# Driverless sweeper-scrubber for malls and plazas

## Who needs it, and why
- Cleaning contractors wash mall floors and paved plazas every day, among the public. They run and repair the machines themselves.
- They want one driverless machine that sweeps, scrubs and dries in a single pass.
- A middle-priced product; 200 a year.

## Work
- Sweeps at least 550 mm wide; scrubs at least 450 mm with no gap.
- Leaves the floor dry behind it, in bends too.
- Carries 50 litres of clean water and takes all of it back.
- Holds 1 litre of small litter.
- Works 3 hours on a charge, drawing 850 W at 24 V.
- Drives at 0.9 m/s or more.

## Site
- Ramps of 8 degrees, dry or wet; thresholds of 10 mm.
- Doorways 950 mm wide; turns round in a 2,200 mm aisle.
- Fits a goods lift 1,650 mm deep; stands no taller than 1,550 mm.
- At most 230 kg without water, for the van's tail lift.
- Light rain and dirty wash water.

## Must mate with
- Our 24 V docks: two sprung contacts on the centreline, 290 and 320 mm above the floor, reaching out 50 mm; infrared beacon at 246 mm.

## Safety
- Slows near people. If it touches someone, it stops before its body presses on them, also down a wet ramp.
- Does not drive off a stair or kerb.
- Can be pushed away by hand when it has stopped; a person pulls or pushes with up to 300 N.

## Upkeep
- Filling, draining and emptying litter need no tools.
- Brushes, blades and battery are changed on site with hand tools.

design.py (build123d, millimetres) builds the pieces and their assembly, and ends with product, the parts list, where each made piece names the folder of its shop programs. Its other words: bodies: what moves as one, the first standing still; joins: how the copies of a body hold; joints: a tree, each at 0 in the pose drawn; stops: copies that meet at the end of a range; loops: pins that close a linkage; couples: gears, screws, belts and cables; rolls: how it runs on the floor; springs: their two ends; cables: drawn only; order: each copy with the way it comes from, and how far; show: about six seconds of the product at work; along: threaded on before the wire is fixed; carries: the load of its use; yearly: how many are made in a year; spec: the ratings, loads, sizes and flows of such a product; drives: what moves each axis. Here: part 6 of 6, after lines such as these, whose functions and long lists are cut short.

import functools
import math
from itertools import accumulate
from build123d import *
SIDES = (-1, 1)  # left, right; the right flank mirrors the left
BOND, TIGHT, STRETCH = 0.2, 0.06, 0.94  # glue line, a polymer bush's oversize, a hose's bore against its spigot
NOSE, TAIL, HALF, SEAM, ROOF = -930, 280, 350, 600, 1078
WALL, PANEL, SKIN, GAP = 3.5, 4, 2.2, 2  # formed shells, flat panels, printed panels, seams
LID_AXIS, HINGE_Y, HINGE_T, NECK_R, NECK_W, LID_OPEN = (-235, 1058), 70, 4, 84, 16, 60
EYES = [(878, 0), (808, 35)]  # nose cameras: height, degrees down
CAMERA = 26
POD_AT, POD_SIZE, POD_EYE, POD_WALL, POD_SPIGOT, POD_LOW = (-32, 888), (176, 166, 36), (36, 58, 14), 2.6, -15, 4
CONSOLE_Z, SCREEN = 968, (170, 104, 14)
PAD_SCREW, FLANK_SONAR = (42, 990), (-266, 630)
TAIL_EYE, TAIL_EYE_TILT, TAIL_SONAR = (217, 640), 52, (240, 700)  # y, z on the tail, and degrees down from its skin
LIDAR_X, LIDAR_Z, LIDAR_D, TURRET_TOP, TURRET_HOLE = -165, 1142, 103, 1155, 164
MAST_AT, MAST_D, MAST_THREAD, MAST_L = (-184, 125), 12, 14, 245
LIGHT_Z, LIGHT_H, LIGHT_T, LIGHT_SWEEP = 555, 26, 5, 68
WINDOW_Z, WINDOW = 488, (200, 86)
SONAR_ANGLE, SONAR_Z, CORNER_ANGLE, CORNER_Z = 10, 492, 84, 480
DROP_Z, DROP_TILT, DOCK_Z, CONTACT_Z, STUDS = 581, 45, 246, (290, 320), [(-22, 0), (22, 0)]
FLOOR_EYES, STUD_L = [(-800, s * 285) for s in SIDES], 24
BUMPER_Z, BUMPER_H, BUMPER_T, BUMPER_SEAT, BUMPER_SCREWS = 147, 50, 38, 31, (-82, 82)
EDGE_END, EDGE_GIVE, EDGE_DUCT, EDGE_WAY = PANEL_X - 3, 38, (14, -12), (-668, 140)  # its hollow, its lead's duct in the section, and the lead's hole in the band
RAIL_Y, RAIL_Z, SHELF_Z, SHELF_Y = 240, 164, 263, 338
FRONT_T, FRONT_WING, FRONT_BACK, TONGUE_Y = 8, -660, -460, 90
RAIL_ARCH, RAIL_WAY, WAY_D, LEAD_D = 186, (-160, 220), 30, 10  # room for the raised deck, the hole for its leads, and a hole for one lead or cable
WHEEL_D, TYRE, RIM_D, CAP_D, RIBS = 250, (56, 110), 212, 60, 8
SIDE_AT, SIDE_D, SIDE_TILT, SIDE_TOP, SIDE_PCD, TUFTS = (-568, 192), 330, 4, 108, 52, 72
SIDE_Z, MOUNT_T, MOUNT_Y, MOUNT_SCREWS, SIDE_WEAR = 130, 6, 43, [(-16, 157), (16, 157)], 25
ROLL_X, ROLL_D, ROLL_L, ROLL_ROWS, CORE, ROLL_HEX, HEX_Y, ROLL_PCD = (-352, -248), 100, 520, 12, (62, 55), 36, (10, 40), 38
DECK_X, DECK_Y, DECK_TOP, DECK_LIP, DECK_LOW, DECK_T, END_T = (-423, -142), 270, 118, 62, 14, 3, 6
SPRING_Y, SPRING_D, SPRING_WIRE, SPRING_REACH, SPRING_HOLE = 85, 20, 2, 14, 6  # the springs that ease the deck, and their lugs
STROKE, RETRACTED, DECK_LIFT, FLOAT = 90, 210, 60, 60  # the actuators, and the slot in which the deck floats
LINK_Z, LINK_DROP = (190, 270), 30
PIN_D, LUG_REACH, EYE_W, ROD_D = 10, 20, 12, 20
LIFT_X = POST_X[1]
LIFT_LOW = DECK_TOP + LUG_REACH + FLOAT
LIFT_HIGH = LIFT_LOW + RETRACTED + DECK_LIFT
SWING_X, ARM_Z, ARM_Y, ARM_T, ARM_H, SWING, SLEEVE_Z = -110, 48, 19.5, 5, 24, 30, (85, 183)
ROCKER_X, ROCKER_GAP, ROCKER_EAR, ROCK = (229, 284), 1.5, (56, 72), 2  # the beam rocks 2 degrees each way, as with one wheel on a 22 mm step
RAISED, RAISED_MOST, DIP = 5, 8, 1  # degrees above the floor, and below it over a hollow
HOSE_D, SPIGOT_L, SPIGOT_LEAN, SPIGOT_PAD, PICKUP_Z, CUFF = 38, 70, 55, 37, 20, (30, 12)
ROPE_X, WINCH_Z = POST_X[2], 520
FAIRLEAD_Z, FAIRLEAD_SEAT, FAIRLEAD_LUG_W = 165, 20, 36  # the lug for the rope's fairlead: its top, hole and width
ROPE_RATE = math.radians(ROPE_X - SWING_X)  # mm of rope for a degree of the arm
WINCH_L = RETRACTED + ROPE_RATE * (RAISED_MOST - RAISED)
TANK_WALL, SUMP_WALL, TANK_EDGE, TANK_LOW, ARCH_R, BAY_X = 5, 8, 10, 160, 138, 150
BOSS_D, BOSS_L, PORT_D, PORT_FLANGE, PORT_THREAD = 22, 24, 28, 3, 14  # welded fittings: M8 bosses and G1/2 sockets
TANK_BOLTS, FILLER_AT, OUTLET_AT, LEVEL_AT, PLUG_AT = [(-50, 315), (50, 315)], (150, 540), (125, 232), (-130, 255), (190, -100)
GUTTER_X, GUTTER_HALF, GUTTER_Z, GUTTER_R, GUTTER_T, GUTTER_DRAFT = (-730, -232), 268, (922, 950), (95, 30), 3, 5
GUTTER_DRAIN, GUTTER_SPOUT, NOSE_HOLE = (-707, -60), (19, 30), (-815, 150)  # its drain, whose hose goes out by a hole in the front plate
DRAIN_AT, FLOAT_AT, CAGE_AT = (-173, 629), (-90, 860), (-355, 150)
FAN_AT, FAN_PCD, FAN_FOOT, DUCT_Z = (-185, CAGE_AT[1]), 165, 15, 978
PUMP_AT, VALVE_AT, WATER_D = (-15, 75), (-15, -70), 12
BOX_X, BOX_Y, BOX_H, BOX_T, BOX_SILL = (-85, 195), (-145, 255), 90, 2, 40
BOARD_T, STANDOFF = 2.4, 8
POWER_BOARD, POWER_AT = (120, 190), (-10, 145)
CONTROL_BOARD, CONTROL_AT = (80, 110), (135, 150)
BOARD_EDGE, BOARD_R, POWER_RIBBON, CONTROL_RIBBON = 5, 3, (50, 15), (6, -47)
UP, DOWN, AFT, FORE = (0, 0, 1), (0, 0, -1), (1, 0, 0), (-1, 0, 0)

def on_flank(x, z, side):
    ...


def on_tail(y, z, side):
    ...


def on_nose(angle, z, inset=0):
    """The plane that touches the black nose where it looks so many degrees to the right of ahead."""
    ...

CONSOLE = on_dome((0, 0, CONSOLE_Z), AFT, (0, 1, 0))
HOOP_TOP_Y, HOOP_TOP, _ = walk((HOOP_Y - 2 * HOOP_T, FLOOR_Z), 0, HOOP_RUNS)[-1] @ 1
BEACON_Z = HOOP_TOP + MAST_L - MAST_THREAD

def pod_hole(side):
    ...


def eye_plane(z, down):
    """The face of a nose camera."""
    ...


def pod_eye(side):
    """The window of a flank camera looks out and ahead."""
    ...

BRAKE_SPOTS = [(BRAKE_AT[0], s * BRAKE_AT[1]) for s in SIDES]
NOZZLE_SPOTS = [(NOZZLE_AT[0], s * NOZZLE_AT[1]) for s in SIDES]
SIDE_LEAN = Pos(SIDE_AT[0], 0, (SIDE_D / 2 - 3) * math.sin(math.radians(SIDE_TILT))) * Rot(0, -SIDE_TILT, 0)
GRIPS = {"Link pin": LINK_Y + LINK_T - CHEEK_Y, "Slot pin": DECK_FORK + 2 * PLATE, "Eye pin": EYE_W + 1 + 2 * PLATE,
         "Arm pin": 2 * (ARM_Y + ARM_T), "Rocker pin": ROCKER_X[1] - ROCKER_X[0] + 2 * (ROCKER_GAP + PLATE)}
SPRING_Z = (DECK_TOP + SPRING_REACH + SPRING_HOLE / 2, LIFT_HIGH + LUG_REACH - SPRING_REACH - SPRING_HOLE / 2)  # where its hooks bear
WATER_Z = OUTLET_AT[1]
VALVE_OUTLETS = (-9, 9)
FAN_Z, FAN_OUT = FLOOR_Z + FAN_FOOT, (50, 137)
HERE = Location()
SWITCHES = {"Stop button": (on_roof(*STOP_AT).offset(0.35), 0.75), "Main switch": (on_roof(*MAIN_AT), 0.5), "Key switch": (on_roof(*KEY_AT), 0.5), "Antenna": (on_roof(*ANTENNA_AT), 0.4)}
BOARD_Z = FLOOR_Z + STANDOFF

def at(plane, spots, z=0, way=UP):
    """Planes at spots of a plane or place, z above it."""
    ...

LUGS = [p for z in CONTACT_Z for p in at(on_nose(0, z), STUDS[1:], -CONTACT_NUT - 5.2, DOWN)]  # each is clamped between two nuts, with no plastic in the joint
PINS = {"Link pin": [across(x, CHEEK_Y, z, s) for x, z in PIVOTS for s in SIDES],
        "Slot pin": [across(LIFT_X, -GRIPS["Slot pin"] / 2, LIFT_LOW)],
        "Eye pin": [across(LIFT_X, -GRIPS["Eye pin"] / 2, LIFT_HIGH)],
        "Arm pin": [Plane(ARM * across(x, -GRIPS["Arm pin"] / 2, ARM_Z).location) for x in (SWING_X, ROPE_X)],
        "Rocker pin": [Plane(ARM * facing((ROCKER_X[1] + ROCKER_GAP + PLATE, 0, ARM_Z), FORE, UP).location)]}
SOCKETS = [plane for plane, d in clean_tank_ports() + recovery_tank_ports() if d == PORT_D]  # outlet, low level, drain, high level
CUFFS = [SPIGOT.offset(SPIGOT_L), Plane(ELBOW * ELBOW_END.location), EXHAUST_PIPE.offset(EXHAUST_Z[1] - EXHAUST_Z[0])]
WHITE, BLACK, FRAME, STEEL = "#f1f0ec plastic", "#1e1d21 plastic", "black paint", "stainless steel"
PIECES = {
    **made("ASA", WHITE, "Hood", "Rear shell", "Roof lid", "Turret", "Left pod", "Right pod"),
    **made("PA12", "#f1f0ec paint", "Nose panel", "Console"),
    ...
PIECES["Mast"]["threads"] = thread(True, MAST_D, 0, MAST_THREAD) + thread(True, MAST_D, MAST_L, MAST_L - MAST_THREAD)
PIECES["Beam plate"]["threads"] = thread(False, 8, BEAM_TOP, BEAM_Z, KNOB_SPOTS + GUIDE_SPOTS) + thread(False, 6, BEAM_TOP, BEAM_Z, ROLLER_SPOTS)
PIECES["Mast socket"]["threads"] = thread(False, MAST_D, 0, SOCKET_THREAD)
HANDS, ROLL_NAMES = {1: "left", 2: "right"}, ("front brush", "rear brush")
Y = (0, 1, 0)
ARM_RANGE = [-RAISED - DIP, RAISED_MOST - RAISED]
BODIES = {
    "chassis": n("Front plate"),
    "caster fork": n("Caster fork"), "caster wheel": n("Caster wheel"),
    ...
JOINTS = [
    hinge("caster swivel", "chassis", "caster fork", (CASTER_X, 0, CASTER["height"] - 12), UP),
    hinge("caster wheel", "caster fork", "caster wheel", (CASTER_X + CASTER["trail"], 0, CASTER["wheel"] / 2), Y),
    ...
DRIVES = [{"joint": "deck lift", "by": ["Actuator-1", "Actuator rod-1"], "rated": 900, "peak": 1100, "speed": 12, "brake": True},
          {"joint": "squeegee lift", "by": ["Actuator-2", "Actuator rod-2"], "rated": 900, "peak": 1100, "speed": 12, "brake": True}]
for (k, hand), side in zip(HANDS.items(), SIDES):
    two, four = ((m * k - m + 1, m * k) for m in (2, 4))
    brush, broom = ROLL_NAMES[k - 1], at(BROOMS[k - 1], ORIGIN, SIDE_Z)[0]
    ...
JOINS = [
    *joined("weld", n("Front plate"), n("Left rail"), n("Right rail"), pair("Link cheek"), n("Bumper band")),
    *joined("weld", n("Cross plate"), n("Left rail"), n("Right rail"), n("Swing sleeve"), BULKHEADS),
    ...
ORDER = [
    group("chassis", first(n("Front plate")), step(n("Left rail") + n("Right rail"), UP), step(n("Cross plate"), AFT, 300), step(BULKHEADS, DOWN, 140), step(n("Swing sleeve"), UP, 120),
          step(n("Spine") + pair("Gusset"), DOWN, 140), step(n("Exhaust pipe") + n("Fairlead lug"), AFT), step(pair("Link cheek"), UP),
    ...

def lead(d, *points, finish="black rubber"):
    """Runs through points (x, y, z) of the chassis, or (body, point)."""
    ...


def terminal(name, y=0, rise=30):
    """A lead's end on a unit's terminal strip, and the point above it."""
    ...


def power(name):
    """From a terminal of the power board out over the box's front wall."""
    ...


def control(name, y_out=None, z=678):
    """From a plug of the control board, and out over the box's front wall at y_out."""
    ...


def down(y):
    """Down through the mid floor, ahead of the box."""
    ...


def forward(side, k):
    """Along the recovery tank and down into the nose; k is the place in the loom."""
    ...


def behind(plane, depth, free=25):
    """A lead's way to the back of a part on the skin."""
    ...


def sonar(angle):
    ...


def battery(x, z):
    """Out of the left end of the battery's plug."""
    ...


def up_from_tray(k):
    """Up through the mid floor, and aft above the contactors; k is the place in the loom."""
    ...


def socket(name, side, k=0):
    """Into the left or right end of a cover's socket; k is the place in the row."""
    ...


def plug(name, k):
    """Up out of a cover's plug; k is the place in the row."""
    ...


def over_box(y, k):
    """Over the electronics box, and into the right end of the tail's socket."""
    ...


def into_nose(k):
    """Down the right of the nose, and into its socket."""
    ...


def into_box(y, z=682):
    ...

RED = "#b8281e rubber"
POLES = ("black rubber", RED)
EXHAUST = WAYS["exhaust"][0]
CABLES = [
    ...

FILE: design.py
    lead(9, *terminal("Main fuse", -14, 60), *up_from_tray(0), (-100, -265, 745), (120, -250, 715), (218, -160, 675), *socket("Tail socket", -1, -1), finish=RED),
    *(lead(9, *plug("Tail socket", k), (205, -50, 770), (120, y, 830), (75, y, 920), *behind(SWITCHES["Main switch"][0], 42, 35), finish=RED) for k, y in ((-3, -125), (-2, -80))),
    lead(9, *socket("Tail socket", -1, 1)[::-1], (230, -165, 680), (120, -262, 730), (-100, -278, 765), (-205, -262, 755), *terminal("Contactor", 16, 40)[::-1], finish=RED),
    lead(9, *terminal("Contactor", -16, 35), (-207, -278, 738), *terminal("Second contactor", -16, 35)[::-1], finish=RED),
    lead(9, *terminal("Second contactor", 16), (-150, -205, 735), (-135, -130, 705), *into_box(-105), *terminal("Traction driver", -50, 14)[::-1], finish=RED),
    *(lead(3, *terminal("Second contactor", y), (-135, y - 262, 712), *terminal("Precharge resistor", y)[::-1], finish=RED) for y in (-10, 10)),
    lead(7, *terminal("Second contactor", 20), (-205, -240, 748), *up_from_tray(2)[::-1], (-385, -312, 525), *terminal("Power fuse", -10, 50)[::-1], finish=RED),
    lead(7, *terminal("Power fuse", 10, 50), (-385, -290, 535), *up_from_tray(5), (-170, -200, 738), (-130, -120, 712), (-120, 40, 700), (-108, 135, 690), *power("supply")[::-1], finish=RED),
    lead(6, *terminal("Contactor", 8), *up_from_tray(3)[::-1], (-410, -314, 535), *terminal("Branch fuse", -10, 50)[::-1], finish=RED),
    lead(4, *terminal("Branch fuse", 10, 50), (-410, -288, 545), *up_from_tray(6), (-165, -185, 715), *into_box(-96, 686), (40, -96, 678), *terminal("Converter", -18)[::-1], finish=RED),
    lead(4, *terminal("Converter", -14), (80, -40, 682), *terminal("Safety relay", -16, 22)[::-1], finish=RED),
    lead(9, *battery(0, -6), (-320, -280, 552), *up_from_tray(1), (-170, -296, 728), (-90, -292, 705), *terminal("Minus bar", -18, 40)[::-1]),
    lead(9, *terminal("Minus bar", -6, 40), (-85, -235, 700), (-128, -160, 690), *into_box(-114, 672), *terminal("Traction driver", -40, 14)[::-1]),
    lead(7, *terminal("Minus bar", 4, 40), (-90, -215, 708), (-120, -120, 706), (-112, 40, 700), (-102, 128, 690), *power("supply")[::-1]),
    lead(4, *terminal("Minus bar", 12), (-75, -195, 676), (-112, -150, 688), *into_box(-100, 686), (40, -102, 678), *terminal("Converter", -24)[::-1]),
    lead(4, *terminal("Minus bar", 19), (-70, -185, 682), (-108, -145, 690), *into_box(-92, 686), (40, -40, 686), *terminal("Safety relay", -14, 22)[::-1]),
    lead(5, *terminal("Converter", 0), (30, -70, 680), *into_box(-78)[::-1], (-200, -110, 695), *terminal("Computer", -70)[::-1]),
    lead(4, *terminal("Converter", 18), (80, 10, 672), (85, 75, 672), *control("supply")[::-1]),
    # Stop circuit
    *(lead(4, *terminal("Safety relay", y, 22), (20, -30, 684), *into_box(-88, 678)[::-1], (-140, -200, 725), *terminal(name, 0)[::-1]) for y, name in ((-12, "Contactor"), (-8, "Second contactor"))),
    lead(5, *terminal("Safety relay", -4, 22), (20, 0, 680), *terminal("Traction driver", 10, 22)[::-1]),
    lead(3, *terminal("Safety relay", 12, 22), (84, 100, 676), *control("stop")[::-1]),
    lead(4, *terminal("Safety relay", 0, 22), (20, 20, 684), *into_box(-69, 684)[::-1], (-200, -175, 700), *forward(-1, 3)[:3], (-715, -300, 628), *socket("Hood socket", -1, 1)),
    lead(4, *plug("Hood socket", -2), (-700, -275, 790), (-675, -280, 880), (-620, -283, 908), (-500, -283, 912), (-425, -274, 952), (-375, -250, 986), (-310, -213, 1016), (-200, -190, 1024), (-125, -165, 1030), SWITCHES["Stop button"][0].from_local_coords((0, -10, -30))),
    lead(4, *terminal("Safety relay", 16, 22), (20, 150, 686), *into_box(222, 686)[::-1], (-170, 262, 670), *forward(1, 0), (-790, 190, 420), (-735, 285, 290), (-660, 296, 200), (-644, 302, 160),
         (-658, 314, 141), *((EDGE_WAY[0], y, EDGE_WAY[1]) for y in (HALF - 16, HALF)), *((EDGE_END + x, HALF + BOND + EDGE_DUCT[0] - y, BUMPER_Z + EDGE_DUCT[1]) for x, y in ((14, 3), (3, 0), (-10, 0)))),
    lead(3, *terminal("Safety relay", 4, 22), (20, -10, 688), *into_box(-73, 688)[::-1], (-180, -200, 735), *up_from_tray(4)[::-1], (-400, -275, 540), (-560, -272, 510), *terminal("Brake release", 6, 50)[::-1]),
    lead(3, *terminal("Brake release", -6, 18), (-612, -298, 448), *terminal("Charge socket", 0, 28)[::-1]),
    *(lead(4, *terminal(name, y, 22), (20, -60, 688), *into_box(-60, 688)[::-1], (-112, -60, 715), *over_box(-50, k)) for name, y, k in (("Safety relay", 8, -2), ("Converter", 9, -1))),
    lead(5, *plug("Tail socket", -1), (195, -70, 790), (90, -170, 880), *behind(SWITCHES["Key switch"][0], 30)),
    *(lead(5, *terminal("Brake release", 16 + 4 * s), (-540, -274, 470), (-380, -266, 470), (-318, -250, 465), (-295, -170, 450), (-150, -90, 400), (spot[0] - 10, spot[1], 310),
           (*spot, 230), (*spot, WHEEL_D / 2 + 3), finish="grey rubber") for s, spot in zip(SIDES, BRAKE_SPOTS)),
    # Charging
    lead(6, *battery(6, 10), (-345, -292, 520), *terminal("Charge fuse", 12, 50)[::-1], finish=RED),
    lead(6, *terminal("Charge fuse", -12), (-440, -330, 455), (-548, -331, 455), (-615, -318, 458), *terminal("Charge socket", -14)[::-1], finish=RED),
    lead(6, *battery(6, -10), (-350, -280, 500), (-440, -320, 474), (-548, -322, 466), (-615, -296, 464), *terminal("Charge socket", 14)[::-1]),
    *(lead(6, *terminal("Charge socket", y), (-690, y - 285, 455), (-755 + y, -225, 440), (-760 + y, y - 175, 330), *terminal("Charge relay", y - 12, 40)[::-1], finish=finish) for y, finish in zip((5, -5), POLES)),
    *(lead(6, *terminal("Charge relay", y), (-700, y - 135, 252), (-672 + 8 * k, -105, 215), *socket("Nose socket", -1, k), finish=finish) for y, k, finish in zip((18, 10), SIDES, POLES)),
    *(lead(6, *plug("Nose socket", k), (-720, 40, 320), (-800, 110, z), *(lug.from_local_coords((x, 0, 3.5 + up)) for x, up in ((70, 25), (42, 0), (24, 0))), finish=finish)
      for k, z, lug, finish in zip((2, 3), CONTACT_Z, LUGS, POLES)),
    # Motors
    *(lead(9, *terminal("Traction driver", y + 55, 20), (BOX_X[0] - 5, y, 672), *down(y), (-95, s * 100, 330), (-92, s * 90, 175), (-80, s * 83, 132), (-55, s * 83, WHEEL_D / 2))
      for s, y in zip(SIDES, (-55, -30))),
    *(lead(7, *power(name), (-108, 60, 660 + 8 * s), *down(8 + 5 * s), (-135, 120, 380), (RAIL_WAY[0] + 5 * s, 180, 250), (RAIL_WAY[0] + 5 * s, RAIL_Y, RAIL_WAY[1]), (RAIL_WAY[0] - 25, 290 - 6 * s, 215),
           ("deck", (x + 10, 304, 150)), ("deck", (x, 304, 85)), ("deck", (x, 296, 57)), ("deck", (x, DECK_Y + 8, ROLL_D / 2))) for s, name, x in zip(SIDES, ROLL_NAMES, ROLL_X)),
    *(lead(5, *power(f"{hand} side"), (-112, 58, 650 + 28 * (s > 0)), *down(-12 + 3 * s), (-180, s * 150, 400), (-290, s * 180, 320),
           *(("deck", (Pos(0, s * SIDE_AT[1], 0) * SIDE_LEAN * Pos(x, 0, SIDE_Z + z)).position) for x, z in ((150, 80), (70, 104), (34, 104)))) for s, hand in zip(SIDES, HANDS.values())),
    lead(5, *power("deck lift"), *down(42), (-150, 10, 400), ("deck actuator", (-175, 0, LIFT_HIGH - 29)), ("deck actuator", (LIFT_X + 61, 0, LIFT_HIGH - 33))),
    lead(5, *power("squeegee lift"), (-106, 62, 674), *down(35), (-60, 10, WINCH_Z - 35), (10, 0, WINCH_Z - 33), (ROPE_X - 61, 0, WINCH_Z - 33)),
    lead(5, *power("pump"), (-104, 150, 676), (-104, 60, 682), *down(28), (20, 70, 380), (90, PUMP_AT[1], 300), (90, PUMP_AT[1], WATER_Z + 22)),
    lead(4, *power("valve"), (-110, 165, 684), (-110, 60, 688), *down(21), (-50, -50, 400), (*VALVE_AT, 330), (*VALVE_AT, WATER_Z + 52)),
    lead(7, *power("fan"), (FAN_AT[0] + 50, FAN_AT[1], 668)),
    # Sensors, lights and data
    lead(3, *(Vector(*board, BOARD_Z + BOARD_T + up) + Vector(ribbon) for board, ribbon, ups in ((CONTROL_AT, CONTROL_RIBBON, (0, 24)), (POWER_AT, POWER_RIBBON, (24, 0))) for up in ups), finish="grey rubber"),
    lead(4, *control("CAN"), (20, 60, 676), *terminal("Traction driver", 38, 22)[::-1]),
    lead(4, *control("CAN", 40), (-200, 30, 690), *terminal("Computer", 70)[::-1]),
    lead(4, *terminal("Traction driver", -28, 22), (BOX_X[0] - 5, -83, 664), *down(-83), (-220, -150, 540), (-292, -185, 555), (-302, -255, 555), *battery(8, 0)[::-1]),
    lead(3, *control("floats", -42, 676), *down(-42), (0, -120, 380), (90, LEVEL_AT[0], 270), *behind(SOCKETS[1], -PORT_FLANGE - 8, -25)),
    lead(3, *control("floats", -50, 682), (-150, -90, 720), (-215, FLOAT_AT[0], 825), *behind(SOCKETS[3], -PORT_FLANGE - 8, -25)),
    lead(4, *control("sonars", 208), (-170, 256, 660), (-250, 270, 640), *behind(on_flank(*FLANK_SONAR, 1), 4)),
    lead(4, *control("sonars", -110, 682), (-200, -170, 700), (-262, -250, 680), *behind(on_flank(*FLANK_SONAR, -1), 4)),
    lead(4, *control("sonars", 214), (-170, 268, 664), *into_nose(1)),
    lead(4, *plug("Nose socket", 1), (-730, 90, 330), (-775, 200, 440), *sonar(CORNER_ANGLE)),
    *(lead(3, *socket("Nose socket", s, -2)[::-1], (-740, s * 190, 240), *behind(eye, 30)) for s, eye in zip(SIDES, at(HERE, FLOOR_EYES, RAIL_Z - FRONT_T, DOWN))),
    *(lead(4, *sonar(s * CORNER_ANGLE)[::-1], (-800, s * 250, 470), *sonar(s * SONAR_ANGLE)) for s in SIDES),
    *(lead(4, *sonar(s * SONAR_ANGLE)[::-1], (-860, s * 90, 565), *behind(on_nose(0, DROP_Z), 14)) for s in SIDES),
    lead(3, *sonar(SONAR_ANGLE)[::-1], (-860, 110, 360), *behind(on_nose(0, DOCK_Z), 14)),
    lead(3, *control("lights", 202), (-170, 274, 668), *into_nose(2)),
    lead(3, *plug("Nose socket", 0), (-760, 40, 350), (-830, 130, 520), *behind(on_nose(8, LIGHT_Z), PANEL + BOND + 2, 15)),
    lead(4, *control("lights", 196), (-100, 205, 730), (-115, 160, 880), (-160, 105, 970), (*MAST_AT, HOOP_TOP - 8), (*MAST_AT, HOOP_TOP + 30), (*MAST_AT, BEACON_Z + MAST_THREAD)),
    lead(6, *terminal("Computer", -20), (-225, -80, 760), (-120, -50, 930), (-97, -15, HOOP_TOP), (LIDAR_X + 38, 0, ROOF), (LIDAR_X + 36, 0, LIDAR_Z - 20), (LIDAR_X + 36, 0, LIDAR_Z)),
    lead(9, *terminal("Computer", 10), (-205, -45, 702), (-135, -45, 706), *over_box(-30, 1)),  # the loom for antenna, screen, pod and tail cameras
    lead(3, *plug("Tail socket", 0), (170, -45, 820), (60, -45, 900), *behind(SWITCHES["Antenna"][0], 16, 80)[:1], *behind(SWITCHES["Antenna"][0], 16, 15)),
    lead(6, *plug("Tail socket", 1), (190, 40, 790), (110, 30, 870), *behind(CONSOLE, SCREEN[2] + 12)),
    *(lead(4, *plug("Tail socket", 2.5 + s / 2), (170, s * 110, 800), (40, s * 230, 850), *behind(pod_hole(s), 0), *behind(pod_eye(s), POD_EYE[2])[1:]) for s in SIDES),
    lead(4, *control("sonars", -20, 684), (-112, -20, 712), *over_box(-10, 2)),
    *(lead(4, *plug("Tail socket", 3.8 * s), (215, s * 110, z + 25), (205, s * (spot[0] - 25), z), *behind(on_tail(*spot, s), 4)) for spot, z in ((TAIL_EYE, 665), (TAIL_SONAR, 700)) for s in SIDES),
    lead(6, *terminal("Computer", -55), (-268, -200, 705), *forward(-1, 0)[:3], (-712, -305, 622), *socket("Hood socket", -1, -1)),
    *(lead(4, *plug("Hood socket", k), (-730, -150, 760 + 30 * k), *behind(eye_plane(*eye), CAMERA, 30)) for k, eye in enumerate(EYES)),
    lead(4, *terminal("Computer", 60), (-272, 120, 700), (-272, 240, 670), *into_nose(3)),
    lead(4, *plug("Nose socket", -1), (-750, -50, 350), (-775, -30, 450), *behind(on_nose(0, WINDOW_Z), 59.5)),
    # The gutter's hose; exhaust hose; suction hose, with a belly for the squeegee's swing; water to each nozzle; the squeegee's wire rope
    lead(GUTTER_SPOUT[0] + 5, *((*GUTTER_DRAIN, GUTTER_Z[0] + GUTTER_T - GUTTER_SPOUT[1] - z) for z in (0, 50)), (-750, -65, 730), (-830, -70, SEAM + 20), (-820, -110, 460),
         *((NOSE_HOLE[0], -NOSE_HOLE[1], RAIL_Z + z) for z in (120, -40)), finish="grey rubber"),
    lead(HOSE_D + 2, *((FAN_AT[0] + FAN_OUT[0], FAN_AT[1] - y, FAN_Z + FAN_OUT[1]) for y in (214, 239)), (-122, -146, 755), (-76, -192, 748), (-8, -211, 715), (26, -212, 660),
         (*EXHAUST, SEAM + 10), (*EXHAUST, 560), (40, -206, 480), (86, -179, 340), *behind(CUFFS[2], -CUFF[1], -50)),
    lead(HOSE_D + 6, *behind(CUFFS[1], -CUFF[1], -25)[::-1], (345, 13, 660), (376, 116, 565), (450, 185, 436), (486, 110, 314),
         *(("squeegee", point) for point in ((452, 13, 222), *behind(CUFFS[0], -CUFF[1], -25)))),
    *(lead(12, (VALVE_AT[0] - 34, VALVE_AT[1] + y, WATER_Z), (VALVE_AT[0] - 60, VALVE_AT[1] + y, WATER_Z + 4), (-150, spot[1] * 0.6 - 25, 275), (-260, spot[1], 300), ("deck", (spot[0] + 35, spot[1], 235)),
           ("deck", (*spot, DECK_TOP + 60)), ("deck", (*spot, DECK_TOP + 24)), finish="#9fc4d8 rubber") for y, spot in zip(VALVE_OUTLETS, NOZZLE_SPOTS)),

    lead(3, ("squeegee rod", (ROPE_X, 0, WINCH_Z - WINCH_L - 11)), (ROPE_X, 0, FAIRLEAD_Z),
         ("squeegee arm", PINS["Arm pin"][1].offset(GRIPS["Arm pin"] / 2).origin + Vector(0, 0, PIN_D / 2)), finish=STEEL),
]
BRUSHES = {"front brush": -2, "rear brush": 2, "left side brush": -0.5, "right side brush": 0.5}  # the side brushes sweep inward, the rollers toward each other


def scrubbing(turns, **more):
    return {**{joint: 360 * turns * ratio for joint, ratio in BRUSHES.items()}, **more}


product = {
    "name": "Driverless sweeper-scrubber",
    "yearly": 200,
    "pieces": PIECES,
    "bodies": BODIES,
    "joins": JOINS,
    "joints": JOINTS,
    "loops": [{"between": ["lower link", "deck"], "at": [LIFT_X, 0, LINK_Z[0] - LINK_DROP], "axis": list(Y)},
              {"between": ["deck rod", "deck"], "at": [LIFT_X, 0, LIFT_LOW], "axis": list(Y)}],
    "couples": [{"follows": "squeegee arm", "drive": "squeegee lift", "ratio": 1 / ROPE_RATE, "cable": True}],
    "stops": [{"joint": "squeegee swing", "at": s * SWING, "between": ["Rear bulkhead-1", f"Swing buffer-{k}"]} for k, s in zip(HANDS, SIDES)]
    + [{"joint": "squeegee rock", "at": s * ROCK, "between": ["Swing plate-1", "Rocker yoke-1"]} for s in SIDES]
    + [{"joint": "roof lid", "at": 0, "between": ["Roof lid-1", "Lid ledge-1"]}, {"joint": "roof lid", "at": LID_OPEN, "between": ["Left gooseneck-1", "Hoop-1"]}],
    "springs": [{"copy": f"Deck spring-{k}", "from": ["deck", [LIFT_X, s * SPRING_Y, SPRING_Z[0]]], "to": ["chassis", [LIFT_X, s * SPRING_Y, SPRING_Z[1]]]} for k, s in zip(HANDS, SIDES)],
    "drives": DRIVES,
    "rolls": {"along": list(FORE), "wheels": [["left wheel", "Tyre-1"], ["right wheel", "Tyre-2"], ["caster wheel", "Caster wheel-1"]]},
    "cables": CABLES,
    "order": ORDER,
    "carries": [{"on": ["Recovery tank-1"], "newtons": 540}],  # 55 litres
    "show": [{"move": {"deck lift": DECK_LIFT, "roll": 150}, "seconds": 1},
             {"move": {"deck lift": 0, "squeegee lift": -RAISED * ROPE_RATE}, "seconds": 1},
             {"light": True, "seconds": 0.3},
             {"move": scrubbing(3, **{"roll": 700, "squeegee swing": 20}), "seconds": 1.5, "steady": True},
             {"move": scrubbing(6, **{"roll": 1250, "squeegee swing": -20}), "seconds": 1.5, "steady": True},
             {"move": {"deck lift": DECK_LIFT, "squeegee lift": ARM_RANGE[1] * ROPE_RATE, "squeegee swing": 0, "roof lid": LID_OPEN}, "seconds": 1.2}],
    "spec": {"size": [1379, 836, 1372], "grams": 195000, "volts": 24, "watts": 850, "run_hours": 3,
             "loads": [{"on": "Handle-1", "newtons": 300, "way": list(FORE)}, {"in": "Recovery tank-1", "bar": 0.13}],  # the tank's load is a vacuum
             "flows": [{"of": "water", "bar": 3, "in": [BAY_X + 6, *OUTLET_AT], "out": [VALVE_AT[0] - 32, VALVE_AT[1] + VALVE_OUTLETS[0], WATER_Z], "bore": 4}]},
}
